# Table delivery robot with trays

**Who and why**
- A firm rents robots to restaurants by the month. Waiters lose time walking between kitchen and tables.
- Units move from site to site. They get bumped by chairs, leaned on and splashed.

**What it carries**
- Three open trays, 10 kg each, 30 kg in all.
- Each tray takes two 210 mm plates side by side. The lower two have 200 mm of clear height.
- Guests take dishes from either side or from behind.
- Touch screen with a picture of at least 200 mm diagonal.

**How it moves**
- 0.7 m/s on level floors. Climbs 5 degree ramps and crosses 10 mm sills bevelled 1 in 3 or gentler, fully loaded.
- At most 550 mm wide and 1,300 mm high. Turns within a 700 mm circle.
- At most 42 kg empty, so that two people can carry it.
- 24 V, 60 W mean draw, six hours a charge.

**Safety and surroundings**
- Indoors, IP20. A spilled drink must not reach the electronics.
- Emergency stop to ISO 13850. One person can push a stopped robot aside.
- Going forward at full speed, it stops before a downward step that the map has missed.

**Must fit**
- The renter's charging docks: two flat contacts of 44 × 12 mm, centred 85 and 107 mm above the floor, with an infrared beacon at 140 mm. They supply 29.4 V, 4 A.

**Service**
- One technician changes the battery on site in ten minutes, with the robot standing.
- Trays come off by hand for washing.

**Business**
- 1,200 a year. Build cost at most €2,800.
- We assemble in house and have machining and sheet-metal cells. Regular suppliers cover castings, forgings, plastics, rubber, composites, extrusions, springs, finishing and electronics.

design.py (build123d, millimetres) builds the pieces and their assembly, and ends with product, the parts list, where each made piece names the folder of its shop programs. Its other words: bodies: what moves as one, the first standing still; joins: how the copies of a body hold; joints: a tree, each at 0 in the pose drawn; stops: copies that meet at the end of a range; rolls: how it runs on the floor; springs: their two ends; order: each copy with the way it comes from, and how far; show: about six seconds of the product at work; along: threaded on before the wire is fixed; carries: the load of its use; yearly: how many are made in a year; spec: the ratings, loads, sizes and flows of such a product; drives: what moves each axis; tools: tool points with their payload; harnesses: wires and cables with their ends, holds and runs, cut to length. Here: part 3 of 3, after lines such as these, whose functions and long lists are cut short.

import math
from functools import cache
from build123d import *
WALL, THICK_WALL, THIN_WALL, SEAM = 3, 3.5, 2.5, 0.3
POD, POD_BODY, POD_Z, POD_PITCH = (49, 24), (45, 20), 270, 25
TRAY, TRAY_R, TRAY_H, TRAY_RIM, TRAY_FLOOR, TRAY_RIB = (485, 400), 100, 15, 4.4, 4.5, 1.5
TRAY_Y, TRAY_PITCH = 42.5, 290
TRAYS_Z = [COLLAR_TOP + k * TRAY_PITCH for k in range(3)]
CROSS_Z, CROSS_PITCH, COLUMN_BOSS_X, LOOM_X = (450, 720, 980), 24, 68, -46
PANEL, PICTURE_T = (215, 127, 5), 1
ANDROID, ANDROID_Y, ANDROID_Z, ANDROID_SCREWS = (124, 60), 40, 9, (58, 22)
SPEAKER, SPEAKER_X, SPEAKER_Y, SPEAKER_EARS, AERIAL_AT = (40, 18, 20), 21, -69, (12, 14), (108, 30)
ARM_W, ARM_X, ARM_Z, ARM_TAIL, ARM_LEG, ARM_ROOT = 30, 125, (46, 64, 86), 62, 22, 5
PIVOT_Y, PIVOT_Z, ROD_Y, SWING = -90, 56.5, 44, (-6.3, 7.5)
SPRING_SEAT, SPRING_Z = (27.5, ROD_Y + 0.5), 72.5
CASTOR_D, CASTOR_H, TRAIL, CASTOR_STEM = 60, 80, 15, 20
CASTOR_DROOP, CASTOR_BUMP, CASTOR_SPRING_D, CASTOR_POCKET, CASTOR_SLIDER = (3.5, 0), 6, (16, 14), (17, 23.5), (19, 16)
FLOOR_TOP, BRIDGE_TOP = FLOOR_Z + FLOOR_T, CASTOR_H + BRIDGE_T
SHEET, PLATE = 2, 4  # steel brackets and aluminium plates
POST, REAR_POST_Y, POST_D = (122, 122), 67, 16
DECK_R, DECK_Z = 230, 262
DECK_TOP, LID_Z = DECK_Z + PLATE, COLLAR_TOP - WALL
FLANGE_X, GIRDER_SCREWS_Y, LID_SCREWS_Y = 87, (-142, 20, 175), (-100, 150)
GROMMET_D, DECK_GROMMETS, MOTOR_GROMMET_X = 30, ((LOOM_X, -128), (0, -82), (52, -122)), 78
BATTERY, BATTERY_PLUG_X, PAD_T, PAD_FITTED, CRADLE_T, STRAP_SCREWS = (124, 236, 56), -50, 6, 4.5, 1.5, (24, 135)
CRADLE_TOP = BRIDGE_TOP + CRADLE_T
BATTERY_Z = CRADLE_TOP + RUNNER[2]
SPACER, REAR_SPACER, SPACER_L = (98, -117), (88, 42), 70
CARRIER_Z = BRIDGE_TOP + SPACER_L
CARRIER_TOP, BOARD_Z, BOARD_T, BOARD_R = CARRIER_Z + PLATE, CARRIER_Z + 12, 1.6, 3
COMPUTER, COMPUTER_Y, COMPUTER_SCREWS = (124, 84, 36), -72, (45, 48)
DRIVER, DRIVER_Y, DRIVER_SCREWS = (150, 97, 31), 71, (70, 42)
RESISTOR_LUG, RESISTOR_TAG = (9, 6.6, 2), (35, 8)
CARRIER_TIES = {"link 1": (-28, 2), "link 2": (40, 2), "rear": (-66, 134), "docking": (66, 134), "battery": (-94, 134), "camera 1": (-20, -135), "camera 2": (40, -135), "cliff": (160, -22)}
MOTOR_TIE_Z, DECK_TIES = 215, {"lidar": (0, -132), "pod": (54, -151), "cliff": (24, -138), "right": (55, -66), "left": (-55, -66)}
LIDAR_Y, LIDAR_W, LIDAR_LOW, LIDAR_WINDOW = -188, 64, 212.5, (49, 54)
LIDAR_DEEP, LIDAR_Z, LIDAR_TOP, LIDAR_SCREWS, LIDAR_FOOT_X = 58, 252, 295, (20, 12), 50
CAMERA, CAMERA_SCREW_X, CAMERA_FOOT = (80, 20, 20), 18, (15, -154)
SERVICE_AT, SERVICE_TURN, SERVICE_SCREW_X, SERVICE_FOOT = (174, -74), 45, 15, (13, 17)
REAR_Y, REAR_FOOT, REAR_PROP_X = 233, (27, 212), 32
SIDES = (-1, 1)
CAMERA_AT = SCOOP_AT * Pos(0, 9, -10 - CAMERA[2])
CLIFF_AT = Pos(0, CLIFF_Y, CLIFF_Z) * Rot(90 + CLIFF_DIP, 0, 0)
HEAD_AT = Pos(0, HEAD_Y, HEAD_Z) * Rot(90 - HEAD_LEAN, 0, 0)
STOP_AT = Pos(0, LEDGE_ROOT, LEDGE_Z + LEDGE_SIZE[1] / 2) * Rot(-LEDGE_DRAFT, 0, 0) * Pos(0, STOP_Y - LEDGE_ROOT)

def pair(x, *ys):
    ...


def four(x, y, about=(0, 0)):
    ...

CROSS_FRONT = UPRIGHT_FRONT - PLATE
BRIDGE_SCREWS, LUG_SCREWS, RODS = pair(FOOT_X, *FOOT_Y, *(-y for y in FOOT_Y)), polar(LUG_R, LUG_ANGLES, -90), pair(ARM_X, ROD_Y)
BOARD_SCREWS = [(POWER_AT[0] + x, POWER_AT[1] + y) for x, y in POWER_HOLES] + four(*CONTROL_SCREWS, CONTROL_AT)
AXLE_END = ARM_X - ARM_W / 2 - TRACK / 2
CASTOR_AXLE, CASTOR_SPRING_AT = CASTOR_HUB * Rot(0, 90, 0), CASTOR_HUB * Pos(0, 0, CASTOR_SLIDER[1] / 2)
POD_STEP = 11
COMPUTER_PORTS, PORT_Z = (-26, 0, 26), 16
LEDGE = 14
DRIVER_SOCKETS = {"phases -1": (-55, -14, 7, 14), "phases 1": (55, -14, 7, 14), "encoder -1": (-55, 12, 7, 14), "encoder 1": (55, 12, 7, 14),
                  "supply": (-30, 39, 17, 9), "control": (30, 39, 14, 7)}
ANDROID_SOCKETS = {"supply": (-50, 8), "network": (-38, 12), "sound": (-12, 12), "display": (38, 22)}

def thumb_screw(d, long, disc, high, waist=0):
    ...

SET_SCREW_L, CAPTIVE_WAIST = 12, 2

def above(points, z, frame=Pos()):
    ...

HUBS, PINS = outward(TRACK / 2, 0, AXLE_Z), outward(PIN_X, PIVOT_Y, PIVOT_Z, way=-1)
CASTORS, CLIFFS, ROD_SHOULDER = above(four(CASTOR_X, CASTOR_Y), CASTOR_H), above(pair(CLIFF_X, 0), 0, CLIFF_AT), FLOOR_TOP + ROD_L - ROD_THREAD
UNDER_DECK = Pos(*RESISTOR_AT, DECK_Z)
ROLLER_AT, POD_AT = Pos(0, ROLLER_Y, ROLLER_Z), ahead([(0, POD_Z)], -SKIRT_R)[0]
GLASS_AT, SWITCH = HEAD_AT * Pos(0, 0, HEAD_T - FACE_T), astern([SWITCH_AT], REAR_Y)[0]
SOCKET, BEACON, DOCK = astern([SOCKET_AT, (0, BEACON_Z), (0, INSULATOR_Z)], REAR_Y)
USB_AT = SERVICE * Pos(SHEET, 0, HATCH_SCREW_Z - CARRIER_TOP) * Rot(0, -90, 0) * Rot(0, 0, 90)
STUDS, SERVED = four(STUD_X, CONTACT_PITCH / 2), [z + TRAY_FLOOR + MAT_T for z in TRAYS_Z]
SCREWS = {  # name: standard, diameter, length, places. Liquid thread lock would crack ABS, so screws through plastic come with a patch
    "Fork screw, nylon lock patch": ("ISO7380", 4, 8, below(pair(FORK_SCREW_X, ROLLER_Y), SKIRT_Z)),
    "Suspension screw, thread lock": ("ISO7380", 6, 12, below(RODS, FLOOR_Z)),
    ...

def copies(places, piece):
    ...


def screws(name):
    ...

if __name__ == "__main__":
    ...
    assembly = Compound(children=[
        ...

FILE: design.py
        *screws("Strap screw, thread lock"),  # Strap screw, thread lock
        *copies(above(pair(*STRAP_SCREWS), CRADLE_TOP + SHEET) + above(pair(*REAR_FOOT), FLOOR_TOP + SHEET), thumb_screw(4, 10, 3.5, 9.5)),  # Service thumb screw, nylon lock patch
        *screws("Insulator screw, nylon lock patch"),  # Insulator screw, nylon lock patch
        *screws("Camera screw, thread lock"),  # Camera screw, thread lock
        *screws("Camera bracket screw, thread lock"),  # Camera bracket screw, thread lock
        *screws("Carrier screw, thread lock"),  # Carrier screw, thread lock
        *screws("Board screw, nylon lock patch"),  # Board screw, nylon lock patch
        *screws("Unit screw, thread lock"),  # Unit screw, thread lock
        *screws("Service socket screw, nylon lock patch"),  # Service socket screw, nylon lock patch
        *screws("Girder screw, thread lock"),  # Girder screw, thread lock
        *screws("Upright bolt, thread lock"),  # Upright bolt, thread lock
        *screws("Cross member screw, thread lock"),  # Cross member screw, thread lock
        *screws("Head bracket screw, thread lock"),  # Head bracket screw, thread lock
        *screws("Ring screw"),  # Ring screw
        *screws("Lidar screw, thread lock"),  # Lidar screw, thread lock
        *screws("Neck screw, nylon lock patch"),  # Neck screw, nylon lock patch
        *screws("Head board screw"),  # Head board screw
        *screws("Bezel screw"),  # Bezel screw
        *screws("Skirt screw, nylon lock patch"),  # Skirt screw, nylon lock patch
        *screws("Tab screw, nylon lock patch"),  # Tab screw, nylon lock patch
        *screws("Hatch screw"),  # Hatch screw
        *screws("Lid screw, nylon lock patch"),  # Lid screw, nylon lock patch
        *screws("Column front screw"),  # Column front screw
        *screws("Column back screw, nylon lock patch"),  # Column back screw, nylon lock patch
        *screws("Root screw, thread lock"),  # Root screw, thread lock
    ])


# ---------------------------------------------------------------- product

def spot(place, x=0, y=0, z=0):
    return [round(v, 2) for v in (place * Pos(x, y, z)).position]


def way(place, x=0, y=0, z=1):
    return [round(v, 4) for v in (place * Pos(x, y, z)).position - place.position]


def named(name, *numbers):
    return [f"{name}-{n}" for n in numbers]


def put(names, direction=(0, 0, 1), travel=40):
    return {"put": [names] if isinstance(names, str) else names, "from": list(direction), "travel": travel}


def drive_in(name, *numbers):
    """Steps that put these screws in, each along its own axis."""
    _, _, long, places = SCREWS[name]
    steps = {}
    for n in numbers or range(1, len(places) + 1):
        steps.setdefault(tuple(way(places[n - 1])), []).append(f"{name}-{n}")
    return [put(names, direction, long + 4) for direction, names in steps.items()]


def group(name, first, *steps):
    return {"group": name, "steps": [{"put": [first]}, *steps]}


def thread(d, pitch, points, z0, z1, male=False):
    return [{"male": male, "d": d, "pitch": pitch, "from": [x, y, z0], "to": [x, y, z1]} for x, y in points]


def bought(what, material, finish, grams, **more):
    return {"bought": what, "material": material, "finish": finish, "grams": grams, **more}


MADE = {
    ("ABS", "white plastic"): ["Front skirt", "Rear skirt", "Service hatch", "Upper ring", "Rear collar", "Column front", "Column back", "Head shell", "Head bezel"],
    ("ABS", "#a2a2a2 plastic"): ["Tray"],
    ("ABS", "#303032 plastic"): ["Collar lid", "Battery runner"],
    ("silicone", "#9a9ba0 plastic"): ["Tray mat"],
    ("mild steel S235", "black paint"): ["Floor plate", "Castor bridge"],
    ("mild steel S235", "grey paint"): ["Tray hoop"],
    ("structural steel S355", "grey paint"): ["Root plate", "Tray bearer"],
    ("spring steel", "blackened steel"): ["Suspension spring"],
    ("mild steel S235", "zinc steel"): ["Axle clamp", "Head bracket", "Nut bar"],
    ("steel DC01", "zinc steel"): ["Girder", "Battery cradle", "Battery strap", "Service bracket", "Camera bracket", "Cliff bracket", "Lidar bracket", "Joining tab"],
    ("steel DC01", "black paint"): ["Rear panel"],
    ("free-cutting steel 11SMnPb30", "zinc steel"): ["Deck post", "Rear post", "Guide rod"],
    ("stainless steel 303", "stainless steel"): ["Pivot pin"],
    ("aluminium 6061-T6", "aluminium"): ["Deck", "Board carrier", "Cross member", "Swing arm", "Pivot beam"],
    ("aluminium 6063-T6", "aluminium"): ["Upright"],
    ("acetal (POM)", "black plastic"): ["Contact insulator"],
    ("PA6-GF30", "black plastic"): ["Roller fork"],
    ("TPU", "dark grey plastic"): ["Roller"],
    ("rubber NR", "black rubber"): ["Rubber stop", "Bump stop"],
    ("foam", "black rubber"): ["Battery pad", "Root gasket"],
    ("brass C260", "nickel"): ["Dock contact"],
    ("FR4", "green plastic"): ["Power board", "Motion controller"],
}
HUB_MOTOR = "hub servo motor 5.5 inch, 24 V 150 W, 5 N m, 1024-line encoder, Hall sensors, two 6003 bearings"
CASTOR = "shock-absorbing twin-wheel castor 60, polyurethane, self-damping insert of 15 N/mm (front) or 75 N/mm (rear), ball swivel, M10 x 20, 50 kg"
LIDAR = "2D lidar scanner, 270 degrees, 25 m, Ethernet, 12 V 3 W"
SONAR = "twin ultrasonic sensor 40 kHz, RS485, 5 V"
DISPLAY = "touch display 9 inch, picture 205 x 113, bonded to its cover glass, LVDS, 12 V 4 W"
SPONGE = "self-adhesive closed-cell EPDM sponge strip"
STOP_BUTTON = "latching emergency stop switch for a 22 mm hole, 40 mm head, twist release, 2 NC, 3 A"
ROCKER = "snap-in power rocker 20 mm, on-off, 10 A 30 V DC"
AXIS = [(0, 0)]
BOUGHT = {
    "Hub motor axle": bought(HUB_MOTOR, "steel", "blackened steel", 135),
    "Hub motor stator": bought(HUB_MOTOR, "electrical steel", "steel", 790),
    "Hub motor winding": bought(HUB_MOTOR, "copper", "copper", 275),
    "Hub motor encoder": bought(HUB_MOTOR, "FR4", "green plastic", 15),
    "Hub bearing inner ring": bought(HUB_MOTOR, "bearing steel", "steel", 14),
    "Hub bearing outer ring": bought(HUB_MOTOR, "bearing steel", "steel", 25),
    "Hub motor rotor": bought(HUB_MOTOR, "steel and NdFeB magnets", "nickel", 265),
    "Hub motor shell": bought(HUB_MOTOR, "aluminium", "black paint", 270),
    "Hub motor cover": bought(HUB_MOTOR, "aluminium", "black paint", 130),
    "Tyre": bought(HUB_MOTOR, "rubber", "black rubber", 270),
    "Castor stem": bought(CASTOR, "zinc steel", "zinc steel", 55, threads=thread(10, 1.5, AXIS, 0, CASTOR_STEM, True)),
    "Castor body": bought(CASTOR, "pa6", "black plastic", 65),
    "Front castor spring": bought(CASTOR, "cellular polyurethane rubber", "yellow plastic", 3),
    "Rear castor spring": bought(CASTOR, "polyurethane rubber", "red plastic", 4),
    "Front castor slider": bought(CASTOR, "acetal", "black plastic", 5),
    "Rear castor slider": bought(CASTOR, "acetal", "black plastic", 6.4),
    "Castor wheels": bought(CASTOR, "pa6", "black plastic", 85),
    "Pivot bush": bought("flanged plain bush 12 x 14 x 12, flange 20, plastic", "filled pa6 with solid lubricant", "dark grey plastic", 0.94),
    "Stop washer": bought("large or penny washer M8, 30 x 2, zinc steel", "mild steel", "zinc steel", 10.2),
    "Root sleeve": bought("spacer sleeve 12 x 6.4 x 5, stainless steel", "stainless steel 303", "stainless steel", 3.2),
    "Battery": bought("lithium-ion battery 24 V 20 Ah, 28 cells 21 x 70 in 7 series 4 parallel, with protection board, thermistor and pull loop, XT60", "lithium-ion cells in pvc", "#2458b0 plastic", 3000),
    "Carrier spacer": bought("hexagon standoff M4 x 70, male-female, steel", "steel", "zinc steel", 30, threads=thread(4, 0.7, AXIS, 0, -6, True) + thread(4, 0.7, AXIS, SPACER_L, SPACER_L - 10)),
    "Floor standoff": bought("hexagon standoff M4 x 40, male-female, brass", "brass", "brass", 14.4, threads=thread(4, 0.7, AXIS, 0, -8, True) + thread(4, 0.7, AXIS, 40, 32)),
    "Service thumb screw, nylon lock patch": bought("knurled thumb screw M4 x 10, with collar, head 16 x 9.5", "stainless steel 303", "stainless steel", 8.5, threads=thread(4, 0.7, AXIS, 0, -10, True)),
    "Tray thumb screw, nylon lock patch": bought("captive knurled thumb screw M3 x 6, waisted, low, head 12 x 2.5", "stainless steel 303", "stainless steel", 2.4, threads=thread(3, 0.5, AXIS, -CAPTIVE_WAIST, -6, True)),
    "Retaining washer": bought("threaded retaining washer for an M3 captive screw, 8 x 0.5", "stainless steel 304", "stainless steel", 0.17),  # it runs over the thread and stays on the waist
    "Tray cup": bought("blind rubber grommet for a 13 mm hole, bore 8.5, 3 mm panel", "rubber EPDM", "black rubber", 0.8),
    "Lid seal": bought(f"{SPONGE} 9 x 4, 750 long", "EPDM foam", "black rubber", 4),
    "Column seal": bought(f"{SPONGE} 4 x 3, 320 long", "EPDM foam", "black rubber", 0.6),
    "Bumper": bought(f"{SPONGE} 50 x 20, with skin, 750 long", "EPDM foam", "black rubber", 115),
    "Roller pin": bought("knurled pin 4 x 20, one end knurled to 4.3", "steel", "zinc steel", 2),
    "Grommet": bought("rubber grommet for a 30 mm hole, 30 x 24, 4 mm panel", "rubber", "black rubber", 4),
    "Navigation computer": bought("fanless navigation computer, 2 Ethernet, 2 USB, serial, 12 V 15 W", "aluminium", "dark grey paint", 520),
    "Servo driver": bought("dual hub servo driver 24 V, 2 x 15 A, CAN, with stop input", "aluminium", "black paint", 430),
    "Braking resistor": bought("aluminium-housed wirewound resistor HS50, 0.22 ohm 50 W", "aluminium", "aluminium", 32),
    "Service socket": bought("USB-A panel socket with lead", "pvc", "black plastic", 12, threads=thread(3, 0.5, pair(SERVICE_SCREW_X, 0), 0, -8)),
    "Depth camera": bought("depth camera module, USB, 5 V 2 W", "aluminium", "black plastic", 70, threads=thread(3, 0.5, pair(CAMERA_SCREW_X, 0), 0, 8)),
    "Cliff sensor": bought("infrared time-of-flight cliff sensor, M8, 1 m, 10 degree beam, switching output, 10 ms, 5 V", "stainless steel 303", "blackened steel", 6, threads=thread(8, 1, AXIS, 0, -16, True)),
    "Lidar": bought(LIDAR, "aluminium", "black paint", 190, threads=thread(3, 0.5, four(*LIDAR_SCREWS), LIDAR_TOP, LIDAR_TOP - 8)),
    "Lidar window": bought(LIDAR, "pc", "#050508 plastic", 40),
    "Ultrasonic pod": bought(SONAR, "abs", "black plastic", 14),
    "Ultrasonic transducer": bought(SONAR, "aluminium", "aluminium", 2),
    "Power switch": bought(ROCKER, "pa6", "black plastic", 4.1),
    "Power switch rocker": bought(ROCKER, "pc", "black plastic", 1.6),
    "Charging socket": bought("DC barrel socket, panel 5.5 x 2.5, M12, 30 V 5 A", "pa6", "black plastic", 3, threads=thread(12, 1, AXIS, 0, -14, True)),
    "Docking receiver": bought("infrared docking receiver, M12, 5 V", "pc", "#301010 plastic", 4, threads=thread(12, 1, AXIS, 0, -16, True)),
    "Panel nut": bought("panel nut M12 x 1", "brass", "nickel", 1.5, threads=thread(12, 1, AXIS, 0, 3)),
    "Emergency stop body": bought(STOP_BUTTON, "pa6", "yellow plastic", 14, threads=thread(22, 1.5, AXIS, -0.5, -13, True)),
    "Emergency stop button": bought(STOP_BUTTON, "pa6", "red plastic", 14),
    "Emergency stop nut": bought(STOP_BUTTON, "pa6", "grey plastic", 4, threads=thread(22, 1.5, AXIS, 0, 6)),
    "Emergency stop contacts": bought(STOP_BUTTON, "pa6", "grey plastic", 28),
    "Display": bought(DISPLAY, "steel", "steel", 245),
    "Display cell": bought(DISPLAY, "glass", "#ffb400 plastic", 58),
    "Touch screen": bought(DISPLAY, "glass", "#08080c plastic", 167),
    "Interface board": bought("Android single-board computer with Wi-Fi and audio amplifier, 12 V 6 W", "FR4", "green plastic", 75),
    "Loudspeaker": bought("boxed loudspeaker 40 x 20, 4 ohm 3 W", "abs", "black plastic", 16),
    "Aerial": bought("self-adhesive Wi-Fi aerial 2.4 and 5 GHz", "FR4", "black plastic", 1),
    "Drink can": bought("drink can 330 ml", "aluminium", "#a80810 paint", 350, prop=True),
    "Dinner plate": bought("dinner plate 224", "porcelain", "#f0eee4 paint", 380, prop=True),
    "Platter": bought("serving platter 190 x 170", "porcelain", "#e8f0ec paint", 350, prop=True),
    "Clinch nut M3": {"bought": "CLINCH M3"}, "Clinch nut M4": {"bought": "CLINCH M4"}, "Clinch nut M5": {"bought": "CLINCH M5"},
    "Pin set screw, thread lock": {"bought": f"ISO4026 M6x{SET_SCREW_L}"}, "Rod nut": {"bought": "ISO7040 M8"}, "Castor nut": {"bought": "ISO7040 M10"},
    "Terminal nut": {"bought": "ISO10511 M3"}, "Board standoff": {"bought": "STANDOFF M3x12"}, "Tray insert": {"bought": "INSERT M3x4"},
    "Cliff sensor nut, thread lock": {"bought": "ISO4035 M8x1"}, "Contact stud": {"bought": "STUD M3x16"}, "Contact nut, thread lock": {"bought": "ISO4032 M3"},
    **{name: {"bought": f"{standard} {'' if standard == 'TAPPING' else 'M'}{d}x{long}"} for name, (standard, d, long, _) in SCREWS.items()},
}
BOUGHT["Hatch screw"]["finish"] = "blackened steel"

HANDS, SWIVELS = {1: "left", 2: "right"}, [f"castor {n} swivel" for n in (1, 2, 3, 4)]
TOP, BOTTOM, FRONT, BACK, LEFT, RIGHT, FACE = (0, 0, 1), (0, 0, -1), (0, -1, 0), (0, 1, 0), (-1, 0, 0), (1, 0, 0), way(HEAD_AT)
NAPE, STANDOFFS = way(HEAD_AT, z=-1), named("Board standoff", *range(1, len(BOARD_SCREWS) + 1))


def stator_side(n):
    return [f"Hub motor {part}-{n}" for part in ("axle", "stator", "winding", "encoder")] + named("Hub bearing inner ring", 2 * n - 1, 2 * n)


def rotor_side(n):
    return [f"Hub motor {part}-{n}" for part in ("rotor", "shell", "cover")] + named("Hub bearing outer ring", 2 * n - 1, 2 * n) + [f"Tyre-{n}"]


bodies, joints, joins, springs, stops = {"frame": ["Floor plate-1"]}, [], [], [], []


def joint(name, on, members, at, axis, kind="hinge", **more):
    bodies[name] = members
    joints.append({"name": name, "type": kind, "on": on, "moves": name, "at": at, "axis": axis, **more})


def castor_insert(n):
    return [f"{'Front' if n < 3 else 'Rear'} castor {part}-{2 - n % 2}" for part in ("spring", "slider")]

# The robot's weight sets each sprung wheel, as drawn when nearly empty. A drive wheel drops 10 and rises 12: its spring still presses it down while either pair of castors stands on a sill of 13
for n, s in zip(HANDS, SIDES):
    arm = [f"Swing arm-{n}", f"Axle clamp-{n}", *named("Pivot bush", 2 * n - 1, 2 * n), *named("Axle clamp screw, thread lock", n, n + 2), *stator_side(n)]
    springs.append({"copy": f"Suspension spring-{n}", "from": [f"{HANDS[n]} suspension", [*RODS[n - 1], SPRING_Z]], "to": ["frame", [*RODS[n - 1], ROD_SHOULDER]]})
    stops += [{"joint": f"{HANDS[n]} suspension", "at": at, "between": [f"Swing arm-{n}", f"{stop}-{n}"]} for at, stop in zip(SWING, ("Rubber stop", "Bump stop"))]
    joint(f"{HANDS[n]} suspension", "frame", arm, [s * ARM_X, PIVOT_Y, PIVOT_Z], [1, 0, 0], range=list(SWING), holds_by="load")
    joint(f"{HANDS[n]} wheel", f"{HANDS[n]} suspension", rotor_side(n), spot(HUBS[n - 1]), [1, 0, 0])
    joins += [[bush, f"Swing arm-{n}", "press"] for bush in named("Pivot bush", 2 * n - 1, 2 * n)]  # sold oversize for an H7 bore, drawn as fitted
    joins += [[stop, f"Guide rod-{n}", "press"] for stop in (f"Rubber stop-{n}", f"Bump stop-{n}")]
    joins += [[clinch, f"Girder-{n}", "press"] for clinch in named("Clinch nut M5", n, n + 2, n + 4) + named("Clinch nut M3", n, n + 2)]
    joins += [[plate, f"Tray hoop-{n}", "weld"] for plate in [f"Root plate-{n}", *named("Tray bearer", 2 * n - 1, 2 * n)]]  # MIG fillets, in a jig
    joins += [[sleeve, f"Root gasket-{n}", "press"] for sleeve in named("Root sleeve", *range(4 * n - 3, 4 * n + 1))]
    joins += [[stud, f"Dock contact-{n}", "press"] for stud in named("Contact stud", 2 * n - 1, 2 * n)]
for n, castor in enumerate(CASTORS, 1):
    swivel, travel, seat = f"castor {n} swivel", f"castor {n} suspension", castor * CASTOR_SPRING_AT
    (spring, slider), ends = castor_insert(n), [-CASTOR_DROOP[n > 2], CASTOR_BUMP]
    joint(swivel, "frame", [f"Castor body-{n}", spring], spot(castor), [0, 0, 1])
    joint(travel, swivel, [slider], spot(seat), [0, 0, 1], "slide", range=ends, holds_by="load")
    joint(f"castor {n} wheel", travel, [f"Castor wheels-{n}"], spot(castor * CASTOR_AXLE), [1, 0, 0])
    springs.append({"copy": spring, "from": [travel, spot(seat)], "to": [swivel, spot(seat, z=CASTOR_POCKET[1])]})
    stops += [{"joint": travel, "at": at, "between": [slider, f"Castor body-{n}"]} for at in ends]
joint("anti-tip roller", "frame", ["Roller-1"], spot(ROLLER_AT), [1, 0, 0])
joint("power switch", "frame", ["Power switch rocker-1"], spot(SWITCH), [-1, 0, 0], range=[0, 20])
joint("stop button", "frame", ["Emergency stop button-1"], spot(STOP_AT), way(STOP_AT, z=-1), "slide", range=[0, 5])
ON_FLOOR, UNDER_FLOOR = named("Clinch nut M4", *range(5, 11)), named("Clinch nut M4", *range(11, 15)) + named("Clinch nut M5", *range(7, 15))
IN_PANEL, IN_NECK = named("Clinch nut M3", 5, 6, 7, 8) + named("Clinch nut M4", 15, 16), named("Clinch nut M4", 1, 2, 3, 4)
joins += [[clinch, "Floor plate-1", "press"] for clinch in ON_FLOOR + UNDER_FLOOR]
joins += [[clinch, "Rear panel-1", "press"] for clinch in IN_PANEL]
joins += [[clinch, "Head bracket-1", "press"] for clinch in IN_NECK]
joins += [[standoff, "Board carrier-1", "press"] for standoff in STANDOFFS]
joins += [[f"Grommet-{n}", "Board carrier-1" if n < 3 else "Deck-1", "snap"] for n in range(1, 6)]
joins += [[f"Tray insert-{k}", f"Tray-{(k + 3) // 4}", "press"] for k in range(1, 13)]  # heat set
joins += [[f"Tray cup-{k}", *held] for k in (1, 2, 3, 4) for held in (("Collar lid-1", "snap"), ("Tray-1", "press"))]  # the lowest tray pulls off for washing
joins += [[f"Tray mat-{n}", f"Tray-{n}", "rests"] for n in (1, 2, 3)]
joins += [[dish, f"Tray mat-{n}", "rests"] for dish, n in (("Drink can-1", 1), ("Dinner plate-1", 1), ("Drink can-2", 2), ("Platter-1", 2), ("Platter-2", 2))]
joins += [["Roller pin-1", "Roller fork-1", "press"], ["Ultrasonic pod-1", "Upper ring-1", "snap"], ["Power switch-1", "Rear panel-1", "snap"],
          ["Touch screen-1", "Head bezel-1", "glue"], ["Aerial-1", "Head shell-1", "glue"]]  # the glue is acrylic foam tape
# Pads, runners, seals and the bumper are self-adhesive
joins += [[stuck, "Battery cradle-1", "glue"] for stuck in named("Battery pad", 1, 2) + named("Battery runner", 1, 2)]
joins += [[f"Battery pad-{k}", f"Battery strap-{n}", "glue"] for k, n in ((3, 1), (4, 2), (5, 2))]
joins += [["Lid seal-1", "Column front-1", "glue"], ["Lid seal-2", "Rear collar-1", "glue"], ["Column seal-1", "Collar lid-1", "glue"], ["Bumper-1", "Front skirt-1", "glue"]]
joins += [[f"Root gasket-{n}", f"Root plate-{n}", "glue"] for n in (1, 2)]


def castor_parts(n):
    return [f"Castor {part}-{n}" for part in ("stem", "body", "wheels")] + castor_insert(n)


order = [{"put": ["Floor plate-1"]}, put(ON_FLOOR, TOP, 10), put(UNDER_FLOOR, BOTTOM, 10),
         group("roller", "Roller fork-1", put("Roller-1"), put("Roller pin-1", (1, 0, 0))), put("@roller", BOTTOM), *drive_in("Fork screw, nylon lock patch"),
         put(named("Guide rod", 1, 2)), *drive_in("Suspension screw, thread lock"), put(named("Rubber stop", 1, 2), TOP, 90),
         put("Pivot beam-1"), *drive_in("Beam screw, thread lock")]
for n, s in zip(HANDS, SIDES):
    order += [group(f"{HANDS[n]} arm", f"Swing arm-{n}", put(f"Pivot bush-{2 * n - 1}", LEFT), put(f"Pivot bush-{2 * n}", RIGHT),
                    put(stator_side(n) + rotor_side(n), BOTTOM, 60), put(f"Axle clamp-{n}", BOTTOM), *drive_in("Axle clamp screw, thread lock", n, n + 2)),
              put(f"@{HANDS[n]} arm", TOP, 270), put(f"Pivot pin-{n}", (s, 0, 0), 100), put(f"Pin set screw, thread lock-{n}", BACK, 20)]
order += [put(named("Suspension spring", 1, 2), TOP, 70), put(named("Bump stop", 1, 2), TOP, 50), put(named("Stop washer", 1, 2)), put(named("Rod nut", 1, 2)),
          put(named("Rear post", 1, 2)), *drive_in("Post screw, thread lock", 5, 6)]
for n in (1, 2):
    both = (2 * n - 1, 2 * n)
    order += [group(f"bridge {n}", f"Castor bridge-{n}", put(named("Deck post", *both)), *drive_in("Post screw, thread lock", *both),
                    *[put(castor_parts(k), BOTTOM, 60) for k in both], put(named("Castor nut", *both))),
              put(f"@bridge {n}", TOP, 160), *drive_in("Bridge screw, thread lock", *range(4 * n - 3, 4 * n + 1))]
order += [
    put(named("Floor standoff", 1, 2)),  # with thread lock
    group("cradle", "Battery cradle-1", put(named("Battery runner", 1, 2)), put("Battery pad-1", RIGHT), put("Battery pad-2", LEFT)), put("@cradle", TOP, 190),
    group("front strap", "Battery strap-1", put("Battery pad-3", BACK)), put("@front strap", TOP, 80), *drive_in("Strap screw, thread lock"), put("Battery-1", BACK, 300),
    group("rear strap", "Battery strap-2", put("Battery pad-4", FRONT), put("Battery pad-5", BOTTOM)), put("@rear strap", TOP, 80),
    put(named("Service thumb screw, nylon lock patch", 1, 2), TOP, 14),
    *[group(f"contact {n}", f"Dock contact-{n}", put(named("Contact stud", 2 * n - 1, 2 * n), BACK)) for n in (1, 2)],
    group("rear panel", "Rear panel-1", put(IN_PANEL, FRONT, 10), put("Contact insulator-1", BACK), *drive_in("Insulator screw, nylon lock patch"), put("@contact 1", BACK), put("@contact 2", BACK),
          put(named("Contact nut, thread lock", 1, 2, 3, 4), FRONT), put(["Power switch-1", "Power switch rocker-1"], BACK), put(["Charging socket-1", "Docking receiver-1"], BACK),
          put(named("Panel nut", 1, 2), FRONT)),
    put("@rear panel", BACK, 60), put(named("Service thumb screw, nylon lock patch", 3, 4), TOP, 14),
    group("camera", "Camera bracket-1", put("Depth camera-1", way(CAMERA_AT)), *drive_in("Camera screw, thread lock")), put("@camera"), *drive_in("Camera bracket screw, thread lock"),
    put(named("Carrier spacer", 1, 2, 3, 4)),  # with thread lock
    group("electronics", "Board carrier-1", put(STANDOFFS, BOTTOM), put(named("Grommet", 1, 2)),
          put(["Power board-1", "Motion controller-1"]), *drive_in("Board screw, nylon lock patch"), put(["Navigation computer-1", "Servo driver-1", "Service bracket-1"]),
          *drive_in("Unit screw, thread lock", *range(1, 11)), put("Service socket-1", way(USB_AT, z=-1)), *drive_in("Service socket screw, nylon lock patch")),
    put("@electronics", TOP, 130), *drive_in("Carrier screw, thread lock"), put(named("Terminal nut", 1, 2), FRONT, 10)]
for n, s in zip(HANDS, SIDES):
    order += [group(f"{HANDS[n]} upright", f"Girder-{n}", put(named("Clinch nut M5", n, n + 2, n + 4), TOP, 10),
                    put(named("Clinch nut M3", n, n + 2), BOTTOM, 10), put(f"Upright-{n}", (-s, 0, 0)),
                    put(f"Nut bar-{n}", BOTTOM, 95), *drive_in("Upright bolt, thread lock", n, n + 2, n + 4)),
              group(f"{HANDS[n]} cliff sensor", f"Cliff bracket-{n}", put(f"Cliff sensor-{n}", way(CLIFF_AT)), put(f"Cliff sensor nut, thread lock-{n}", way(CLIFF_AT, z=-1)))]
order += [
    group("neck", "Head bracket-1", put(IN_NECK, NAPE, 10)),
    group("column frame", "Deck-1", put(named("Grommet", 3, 4, 5)), put("@left cliff sensor"), put("@right cliff sensor"), *drive_in("Cliff bracket screw, thread lock"),
          put("@left upright"), put("@right upright"), *drive_in("Girder screw, thread lock"),
          put("Braking resistor-1", BOTTOM), *drive_in("Unit screw, thread lock", 11, 12),  # on heat-sink paste
          put(named("Cross member", 1, 2, 3), FRONT), *drive_in("Cross member screw, thread lock"), put("@neck", FRONT), *drive_in("Head bracket screw, thread lock"),
          put("Upper ring-1", BOTTOM, 60), *drive_in("Ring screw")),
    put("@column frame", TOP, 60), *drive_in("Post screw, thread lock", *range(7, 13)),
    group("lidar", "Lidar bracket-1", put(["Lidar-1", "Lidar window-1"], BOTTOM), *drive_in("Lidar screw, thread lock", 1, 2, 3, 4)),
    {"put": ["@lidar"], "path": [[0, 0, 95], [0, -100, 0]]}, {"put": named("Lidar screw, thread lock", 5, 6, 7, 8), "path": [[0, 0, 60], [0, -100, 0]]},
    put(["Ultrasonic pod-1", *named("Ultrasonic transducer", 1, 2)], FRONT),
    group("front skirt", "Front skirt-1", put(named("Joining tab", 1, 2, 3, 4), BACK), *drive_in("Tab screw, nylon lock patch", 1, 2, 3, 4), put("Service hatch-1", FRONT, 80), *drive_in("Hatch screw"), put("Bumper-1", FRONT, 270)),
    put("@front skirt", FRONT, 270), put("Rear skirt-1", BACK, 250), *drive_in("Skirt screw, nylon lock patch"), *drive_in("Tab screw, nylon lock patch", 5, 6, 7, 8),
    group("lid", "Collar lid-1", put(named("Tray cup", 1, 2, 3, 4)), put("Column seal-1")), put("@lid", BACK, 420), *drive_in("Lid screw, nylon lock patch"),
    group("column front", "Column front-1", put("Lid seal-1", BACK), put(named("Joining tab", 5, 6), BACK), *drive_in("Tab screw, nylon lock patch", 9, 10)),
    put("@column front", FRONT, 270), *drive_in("Column front screw"),
    group("rear collar", "Rear collar-1", put("Lid seal-2", FRONT)), put("@rear collar", BACK, 250), *drive_in("Tab screw, nylon lock patch", 11, 12),
    group("head", "Head shell-1", put(["Interface board-1", "Aerial-1", *named("Loudspeaker", 1, 2)], FACE), *drive_in("Head board screw")),
    put("@head", FACE), *drive_in("Neck screw, nylon lock patch"),
    group("face", "Head bezel-1", put(["Display-1", "Display cell-1", "Touch screen-1"], FACE)),
    put("@face", FACE), *drive_in("Bezel screw"),
    group("column back", "Column back-1", put(["Emergency stop body-1", "Emergency stop button-1"], way(STOP_AT)),
          {"put": ["Emergency stop nut-1"], "path": [way(STOP_AT, z=-12), way(STOP_AT, y=-80, z=0)]}, put("Emergency stop contacts-1", way(STOP_AT, y=-1, z=0), 80)),
    put("@column back", BACK, 80), *drive_in("Column back screw, nylon lock patch"),
    *[group(f"tray {n}", f"Tray-{n}", put(named("Tray insert", *range(4 * n - 3, 4 * n + 1)), BOTTOM, 10)) for n in (1, 2, 3)], put("@tray 1")]
for n in (1, 2):
    each = range(4 * n - 3, 4 * n + 1)
    order += [group(f"support {n}", f"Tray hoop-{n}", put(f"Root plate-{n}", FRONT), put(named("Tray bearer", 2 * n - 1, 2 * n)),
                    put(f"Root gasket-{n}", FRONT), put(named("Root sleeve", *each), FRONT)),
              put(f"@support {n}", BACK), *drive_in("Root screw, thread lock", *each), put(named("Retaining washer", *each), TOP, 10),
              put(f"@tray {n + 1}"), put(named("Tray thumb screw, nylon lock patch", *each), BOTTOM, 10)]
order += [put(named("Tray mat", 1, 2, 3)), put([*named("Drink can", 1, 2), "Dinner plate-1", *named("Platter", 1, 2)])]

# ---------------------------------------------------------------- wiring
# Rails: 24 V from the battery, fused at 15 A; 24 V 12.5 A through the 16 A stop relay to the servo driver, whose supply current is limited to that;
# behind the rocker and a 5 A fuse,
# 12 V 1.7 A for computer, lidar and relay coils, 12 V 1 A for the head and 5 V 0.25 A for the controller; 29.4 V 4 A in from dock or socket.
# Each hub motor has its phases, encoder and Hall sensors on the servo driver, which the controller commands over CAN.
# Lidar (Ethernet) and depth camera (USB) report to the computer; ultrasonic pod (RS485), cliff sensors and docking receiver to the controller.
# A cliff sensor pulls its line low only while it sees the floor between 320 and 560 away: a drop, a low obstacle or a broken wire stops the robot.
# One contact of the stop button holds the servo driver's stop input low, by copper alone: when it opens, the driver brakes by itself, in 0.5 s when laden.
# The other starts a timer on the power board, which drops the relay after 0.65 s whatever the controller does.
# The dropped relay puts the braking resistor under the deck across the motor rail: the robot can be pushed at a walk, and rolls no faster on a ramp.
# Before the relay closes again the controller precharges the driver through a diode and a PTC, and reads its supply: that also shows a welded contact.


def end(on, by, at, out, row=None, frame=Pos(), **more):
    return {"on": on, "by": by, "at": spot(frame, *at), "out": way(frame, *out), **({"row": way(frame, *row)} if row else {}), **more}


def power(ref, **more):
    return {"board": "Power board-1", "ref": ref, **more}


def control(ref):
    return {"board": "Motion controller-1", "ref": ref}


def driver(socket, by):
    x, y, wide, deep = DRIVER_SOCKETS[socket]
    return end("Servo driver-1", by, (x, DRIVER_Y + y, CARRIER_TOP + LEDGE + 6), TOP, RIGHT if wide > deep else BACK)


def computer(side, port, by, **more):
    return end("Navigation computer-1", by, (side * (COMPUTER[0] / 2 + 1), COMPUTER_Y + COMPUTER_PORTS[port], CARRIER_TOP + PORT_Z), (side, 0, 0), BACK, **more)


def android(socket, by):
    return end("Interface board-1", by, (ANDROID_SOCKETS[socket][0], ANDROID_Y - ANDROID[1] / 2, ANDROID_Z + BOARD_T + 3), FRONT, RIGHT, HEAD_AT)


def in_head(*at):
    return spot(HEAD_AT, *at)


def fork(at, along):
    return {"at": list(at), "along": list(along)}


def tie(on, at, along):
    return {"tie": on, **fork(at, along)}


def carrier_tie(name, r):
    """For a bundle of radius r; a negative one hangs underneath."""
    return tie("Board carrier-1", (*CARRIER_TIES[name], (CARRIER_TOP if r > 0 else CARRIER_Z) + r), RIGHT)


def deck_tie(name, r):
    return tie("Deck-1", (*DECK_TIES[name], (DECK_TOP if r > 0 else DECK_Z) + r), BACK)


COLOURS = ("white", "green", "yellow", "blue", "orange", "brown", "grey", "violet")


def straight(a, b, size, nets, amps):
    """Pin to pin; supplies and ground carry the amps."""
    return [[net, f"{a}.{k}", f"{b}.{k}", f"{size} {'red' if net[0] == '+' else 'black' if net == 'GND' else COLOURS[k % 8]}", amps if net[0] == "+" or net == "GND" else 0.02]
            for k, net in enumerate(nets, 1)]


def lead(name, a, b, via, wires=None, cable=None, holds=None, cover=None, after="@electronics"):
    return {"name": name, "after": after, "ends": {"a": a, "b": b}, "holds": holds or {}, "runs": [{"via": ["a", *via, "b"], **({"cover": cover} if cover else {})}],
            "wires": straight("a", "b", *wires) if wires else [], "cables": [{"from": "a", "to": "b", **cable}] if cable else []}


def motor_lead(n, s):
    signals = ("+5V", "GND", "ENC_A", "ENC_B", "HALL_U", "HALL_V", "HALL_W", "NTC")
    return {"name": f"{HANDS[n].capitalize()} motor lead", "after": "@electronics",
            "ends": {"motor": end(f"Hub motor axle-{n}", "lead", (0, 0, AXLE_END), BOTTOM, frame=HUBS[n - 1]),
                     "phases": driver(f"phases {s}", "MR30"), "encoder": driver(f"encoder {s}", "JST PHD 2x4")},
            "holds": {"tie": tie(f"Rear post-{n}", (s * FLANGE_X, REAR_POST_Y - POST_D / 2 - 3.8, MOTOR_TIE_Z), TOP)},
            "runs": [{"via": ["motor", 195, [s * 80, -4, 90], [s * MOTOR_GROMMET_X, 0, CARRIER_Z], [s * 83, 30, 185], "tie"], "cover": "sleeve"},
                     ["tie", 90, [s * 72, 56, 238], "phases"], ["tie", 120, [s * 74, 54, 244], [s * 60, 74, 228], "encoder"]],
            "wires": [[phase, f"motor.{k}", f"phases.{k}", f"AWG18 silicone {colour}", 6.5] for k, (phase, colour) in enumerate(zip("UVW", ("yellow", "green", "blue")), 1)]
            + [[net, f"motor.{k + 4}", *rest] for k, (net, _, *rest) in enumerate(straight("motor", "encoder", "AWG26 flex", signals, 0.1))]}


USB, ETHERNET = {"kind": "USB cable", "d": 4, "amps": 0.5}, {"kind": "Cat6 slim cable", "d": 3.8}
LOOM_Y = CROSS_FRONT - 3.8
LINK_NETS = ("+5V", "GND", "STOP", "MOTOR_EN", "BAT_SENSE", "DOCK_SENSE", "PRECHARGE_EN", "MOTOR_SENSE")
PANEL_NETS = ["+12V_HEAD", "GND", "+3V3", "GND", "+5V_TOUCH", "LIGHT_ON", "LIGHT_PWM", "SCREEN",
              *(f"{lane}_{pole}" for lane in ("D0", "D1", "D2", "D3", "CLK", "TOUCH") for pole in "PN")]
LVDS = {"kind": "20x0.05 screened LVDS cable, twisted pairs", "d": 3.5,
        "cores": [[net, str(k), str(k), wire.split()[-1], amps] for k, (net, _, _, wire, amps) in enumerate(straight("a", "b", "AWG30", PANEL_NETS, 0.3), 1)]}
harnesses = [
    *(motor_lead(n, s) for n, s in zip(HANDS, SIDES)),
    {**lead("Battery lead", end("Battery-1", "XT60", (BATTERY_PLUG_X, BATTERY[1] / 2 + 3, BATTERY_Z + BATTERY[2] / 2), BACK, RIGHT), power("J1", keyed="the only male XT60 on the board"),
            [90, [-52, 158, 130], [-68, 144, 146], "tie", 150, [-124, 134, 154], [-142, 122, 184], [-160, 102, 214]], holds={"tie": carrier_tie("battery", -4.3)}, cover="braid"),
     "wires": [["GND", "a.1", "b.1", "AWG14 silicone black", 13.5], ["BAT", "a.2", "b.2", "AWG14 silicone red", 13.5]]},
    lead("Driver supply", power("J2", keyed="the only female XT60 on the board"), driver("supply", "XT60"), [140, [-100, 96, 224], [-48, 108, 224]], ("AWG14 silicone", ("GND", "+24V_MOT"), 12.5), cover="twisted"),
    {"name": "Braking lead", "after": "@column frame",
     "ends": {"board": power("J9"), **{pole: end("Braking resistor-1", "solder", (s * RESISTOR_TAG[0], 0, -RESISTOR_TAG[1] - 2), BOTTOM, frame=UNDER_DECK, after="Braking resistor-1")
                                       for pole, s in zip(("minus", "plus"), SIDES)}},
     "holds": {"split": fork((-134, 80, 212), (-0.3, -0.6, 0.74))},
     "runs": [["board", 30, "split"], ["split", 75, "minus"], ["split", 60, "plus"]],
     "wires": [["BRAKE", "board.1", "minus.1", "AWG16 silicone black", 11], ["+24V_MOT", "board.2", "plus.1", "AWG16 silicone red", 11]]},
    lead("Computer supply", power("J5"), computer(-1, 2, "barrel"), [80, [-112, -32, 198], [-108, -48, 180]], ("AWG22", ("+12V", "GND"), 1.4), cover="twisted"),
    lead("Controller link", power("J8"), control("J1"), [145, [-102, 30, 206], [-66, 8, 196], "t1", 68.5, "t2", 175, [72, 6, 200], [116, 50, 206]],
         ("AWG26", LINK_NETS, 0.25), cover="braid",
         holds={f"t{k}": carrier_tie(f"link {k}", 1.9) for k in (1, 2)}),
    lead("CAN lead", control("J2"), driver("control", "JST PH 4"), [140, [108, 76, 200], [46, 106, 202]], ("AWG26", ("CANH", "CANL", "GND", "STOP"), 0.05), cover="twisted"),
    lead("Serial lead", control("J3"), computer(1, 2, "JST PH 3"), [120, [124, 0, 196], [90, -42, 176]], ("AWG26", ("UART_TX", "UART_RX", "GND"), 0.02), cover="twisted"),
    lead("Camera cable", end("Depth camera-1", "USB-C", (-CAMERA[0] / 2, 0, CAMERA[2] / 2), LEFT, TOP, CAMERA_AT), computer(1, 0, "USB-A"),
         [145, [-82, -190, 174], [-60, -150, 165], "t1", 60.3, "t2", 120, [90, -138, 167], [110, -118, 172]], cable=USB, holds={f"t{k}": carrier_tie(f"camera {k}", 2.1) for k in (1, 2)}),
    lead("Service cable", end("Service socket-1", "lead", (0, 0, -26), BOTTOM, frame=USB_AT), computer(1, 1, "USB-A", keyed="either USB port serves"),
         [115, [132, -40, 222], [120, -58, 188]], cable=USB),
    lead("Docking lead", end("Docking receiver-1", "lead", (0, 0, -16), BOTTOM, frame=BEACON), control("J5"), [130, [8, 180, 152], [30, 146, 164], "tie", 140, [100, 118, 176], [116, 102, 190], [148, 84, 198]],
         ("AWG26", ("+5V", "GND", "BEACON"), 0.02), cover="sleeve", holds={"tie": carrier_tie("docking", 1.5)}),
    {"name": "Cliff sensor leads", "after": "Ultrasonic pod-1",
     "ends": {"board": control("J7"), **{HANDS[n]: end(f"Cliff sensor-{n}", "lead", (0, 0, -16), BOTTOM, frame=CLIFFS[n - 1]) for n in HANDS}},
     "holds": {"deck": deck_tie("cliff", 2), "post": tie("Deck post-2", (POST[0], POST_D / 2 + 2 - POST[1], CARRIER_TOP + 50), TOP), "carrier": carrier_tie("cliff", 2)},
     "runs": [["left", 125, [-56, -154, 276], [0, -152, 278], "deck"], ["right", 75, [56, -154, 277], [34, -153, 273], "deck"],
              {"via": ["deck", 150, [30, -122, 275], [45, -118, DECK_Z], [64, -116, 240], [106, -112, 232], "post", 130, [126, -96, 180], [132, -56, 165], "carrier", 95, [182, -14, 176], [178, 14, 196], "board"], "cover": "sleeve"}],
     "wires": [[net, f"{HANDS[n]}.{k}", f"board.{3 * n + k - 3}", f"AWG26 {colour}", 0.02] for n in HANDS
               for k, net, colour in ((1, "+5V", "red"), (2, "GND", "black"), (3, f"CLIFF_{n}", "yellow"))]},
    {"name": "Rear panel loom", "after": "@electronics",
     "ends": {"switched": power("J3"), "charge": power("J4"), "switch": end("Power switch-1", "spade 4.8", (0, 0, -22), BOTTOM, BACK, SWITCH, pitch=7),
              "socket": end("Charging socket-1", "solder", (0, 0, -18.5), BOTTOM, BACK, SOCKET, pitch=6),
              **{pole: end(f"Contact stud-{k + 1}", "ring M3", (*STUDS[k], -2.4), LEFT, BOTTOM, DOCK) for pole, k in (("plus", 1), ("minus", 3))}},
     "holds": {"dock": fork((-14, 200, 115), (0, -0.6, 0.8)), "join": fork((-22, 155, 167), (-0.5, -0.85, 0)), "tie": carrier_tie("rear", 3.7), "board": fork((-138, 98, 216), (-0.8, -0.6, 0))},
     "runs": [["plus", 37, "dock"], ["minus", 51, "dock"], ["dock", 75, "join"], ["switch", 47, "join"], ["socket", 75, "join"],
              {"via": ["join", 54, "tie", 110, [-100, 122, 180], [-116, 106, 206], "board"], "cover": "braid"}, ["board", 70, [-158, 68, 208], "switched"], ["board", 80, [-172, 74, 212], "charge"]],
     "wires": [["+24V_SW", "switched.1", "switch.1", "AWG20 orange", 2], ["SWITCH", "switched.2", "switch.2", "AWG20 red", 2],
               ["DOCK", "charge.1", "plus.1", "AWG18 red", 4], ["GND", "charge.2", "minus.1", "AWG18 black", 4],
               ["JACK", "charge.3", "socket.1", "AWG18 red", 4], ["GND", "charge.4", "socket.2", "AWG18 black", 4]]},
    {"name": "Lidar lead", "after": "@lidar",
     "ends": {"lidar": end("Lidar-1", "lead", (0, LIDAR_Y + LIDAR_DEEP / 2, DECK_TOP + 3), BACK), "data": computer(-1, 1, "RJ45", keyed="labelled LIDAR"), "supply": power("J6")},
     "holds": {"tie": deck_tie("lidar", 3), "split": fork((-60, -72, 222), LEFT)},
     "runs": [{"via": ["lidar", 27, "tie", 150, [0, -100, 275], [0, -78, DECK_Z - 4], [-18, -72, 228], "split"], "cover": "braid"},
              ["split", 105, [-110, -72, 198], "data"], ["split", 120, [-92, -45, 220], [-108, -14, 204], "supply"]],
     "wires": straight("lidar", "supply", "AWG24", ("+12V", "GND"), 0.25), "cables": [{**ETHERNET, "from": "lidar", "to": "data"}]},
    lead("Ultrasonic lead", end("Ultrasonic pod-1", "lead", (POD_PITCH / 2, 0, -POD_STEP), BOTTOM, frame=POD_AT), control("J4"),
         [110, [30, -220, 270], [52, -210, 273], [55, -176, 273], "over", 100, [54, -134, 273], [*DECK_GROMMETS[2], DECK_Z], [54, -100, 250], "under", 175, [100, -20, 240], [150, 8, 205]],
         ("AWG26", ("+5V", "RS485_A", "RS485_B", "GND"), 0.05), cover="twisted", after="Ultrasonic pod-1",
         holds={"over": deck_tie("pod", 1.5), "under": deck_tie("right", -1.5)}),
    {"name": "Column loom", "after": "Ultrasonic pod-1",
     "ends": {"board": power("J7"), "data": computer(-1, 0, "RJ45", keyed="labelled HEAD"), "supply": android("supply", "JST XH 2"), "network": android("network", "JST GH 8"),
              **{name: end("Emergency stop contacts-1", "ferrule", (19 * s, 0, -39), (s, 0, 0), BACK, STOP_AT, pitch=10) for name, s in zip(("stop_in", "stop_out"), SIDES)}},
     "holds": {"under": deck_tie("left", -2.8), "foot": fork((*DECK_GROMMETS[0], DECK_Z - 14), TOP), **{f"t{k}": tie(f"Cross member-{k}", (LOOM_X, LOOM_Y, z), TOP) for k, z in enumerate(CROSS_Z, 1)},
               "head": fork(in_head(-42, -24, 11), way(HEAD_AT, 0, 1, 0)), "stop": fork((0, -176, 1060), (0, 0.28, 0.96))},
     "runs": [{"via": ["board", 150, [-100, 8, 222], "under", 90, [-52, -100, 240], [-48, -118, 230], "foot"], "cover": "braid"}, ["data", 130, [-108, -102, 196], [-80, -120, 220], "foot"],
              {"via": ["foot", 235, [LOOM_X, -145, 305], [LOOM_X, -192, 355], "t1", 271, "t2", 261, "t3"], "cover": "braid"},
              ["t3", 100, in_head(-44, -48, 0), "head"], ["head", 34, "supply"], ["head", 31, "network"],
              ["t3", 110, [-40, -200, 1015], "stop"], ["stop", 120, [-25, -158, 1088], [-52, -136, 1090], "stop_in"], ["stop", 120, [25, -158, 1088], [52, -136, 1090], "stop_out"]],
     "wires": [*straight("board", "supply", "AWG22", ("+12V_HEAD", "GND"), 1),
               ["+12V", "board.3", "stop_in.1", "AWG22 orange", 0.04], ["STOP_LOOP", "board.4", "stop_out.1", "AWG22 yellow", 0.04],
               ["STOP", "board.5", "stop_in.2", "AWG22 white", 0.01], ["GND", "board.6", "stop_out.2", "AWG22 black", 0.01]],
     "cables": [{**ETHERNET, "from": "data", "to": "network"}]},
    {"name": "Speaker leads", "after": "Loudspeaker-2",
     "ends": {"board": android("sound", "JST PH 4"), **{HANDS[n]: end(f"Loudspeaker-{n}", "lead", (s * SPEAKER_X, SPEAKER_Y + SPEAKER[1] / 2, 15), BACK, RIGHT, HEAD_AT) for n, s in zip(HANDS, SIDES)}},
     "holds": {"tape": {"by": "tape", "on": "Head shell-1", **fork(in_head(-10, -22, THIN_WALL + 1.4), way(HEAD_AT, 0, 1, 0))}},
     "runs": [["board", 33, "tape"], ["tape", 45, "left"], ["tape", 55, "right"]],
     "wires": [[f"SOUND_{n}{pole}", f"board.{2 * n + k - 2}", f"{HANDS[n]}.{k}", f"AWG26 {colour}", 0.8] for n in HANDS for k, pole, colour in ((1, "P", "red"), (2, "N", "black"))]},
    lead("Aerial cable", end("Interface board-1", "U.FL", (54, ANDROID_Y, ANDROID_Z + BOARD_T), TOP, frame=HEAD_AT, exit=way(HEAD_AT, 1, 0, 0)),
         end("Aerial-1", "lead", (AERIAL_AT[0] - 6, AERIAL_AT[1], THIN_WALL + 0.8), LEFT, frame=HEAD_AT), [50], cable={"kind": "coax", "d": 1.13}, after="Loudspeaker-2"),
    lead("Display lead", android("display", "DF13 2x10"), end("Display-1", "DF13 2x10", (45, -48, -PANEL[2] - 2.6), RIGHT, BACK, GLASS_AT),
         [57, in_head(48, -14, 8), "tape", 145, in_head(100, -18, 6), in_head(120, -36, 13), in_head(98, -54, 20)], cable=LVDS, after="@head",
         holds={"tape": {"by": "tape", "on": "Head shell-1", **fork(in_head(76, -19, THIN_WALL + 1.8), way(HEAD_AT, 1, 0, 0))}}),
]


product = {
    "name": "Three-tray restaurant delivery robot",
    "yearly": 1200,
    "pieces": {**{name: {"folder": name.lower().replace(" ", "_"), "material": material, "finish": finish} for (material, finish), names in MADE.items() for name in names}, **BOUGHT},
    "bodies": bodies,
    "joins": joins,
    "joints": joints,
    "stops": stops,
    "springs": springs,
    "drives": [{"joint": f"{HANDS[n]} wheel", "by": [f"Hub motor stator-{n}", f"Hub motor rotor-{n}"], "rated": 5, "peak": 9, "speed": 573} for n in HANDS],
    "rolls": {"along": FRONT, "wheels": [[f"{HANDS[n]} wheel", f"Tyre-{n}"] for n in HANDS] + [[f"castor {n} wheel", f"Castor wheels-{n}"] for n in (1, 2, 3, 4)]},
    "tools": [{"on": f"Tray-{n}", "at": [0, TRAY_Y, z + TRAY_FLOOR], "payload_kg": 10} for n, z in enumerate(TRAYS_Z, 1)],
    "carries": [{"on": [f"Tray-{n}"], "newtons": 100} for n in (1, 2, 3)],
    "harnesses": harnesses,
    "order": order,
    "show": [{"move": {"roll": 700}, "seconds": 2},
             {"move": {"roll": 700}, "seconds": 0.8},
             {"move": {"roll": 640, **dict.fromkeys(SWIVELS, 180)}, "seconds": 0.7},
             {"move": {"roll": -60}, "seconds": 2},
             {"move": {"roll": 0, **dict.fromkeys(SWIVELS, 0)}, "seconds": 0.7}],
    "spec": {"size": [520, None, 1170], "grams": 35000, "volts": 24, "watts": 60, "run_hours": 6, "ip": 20},
}
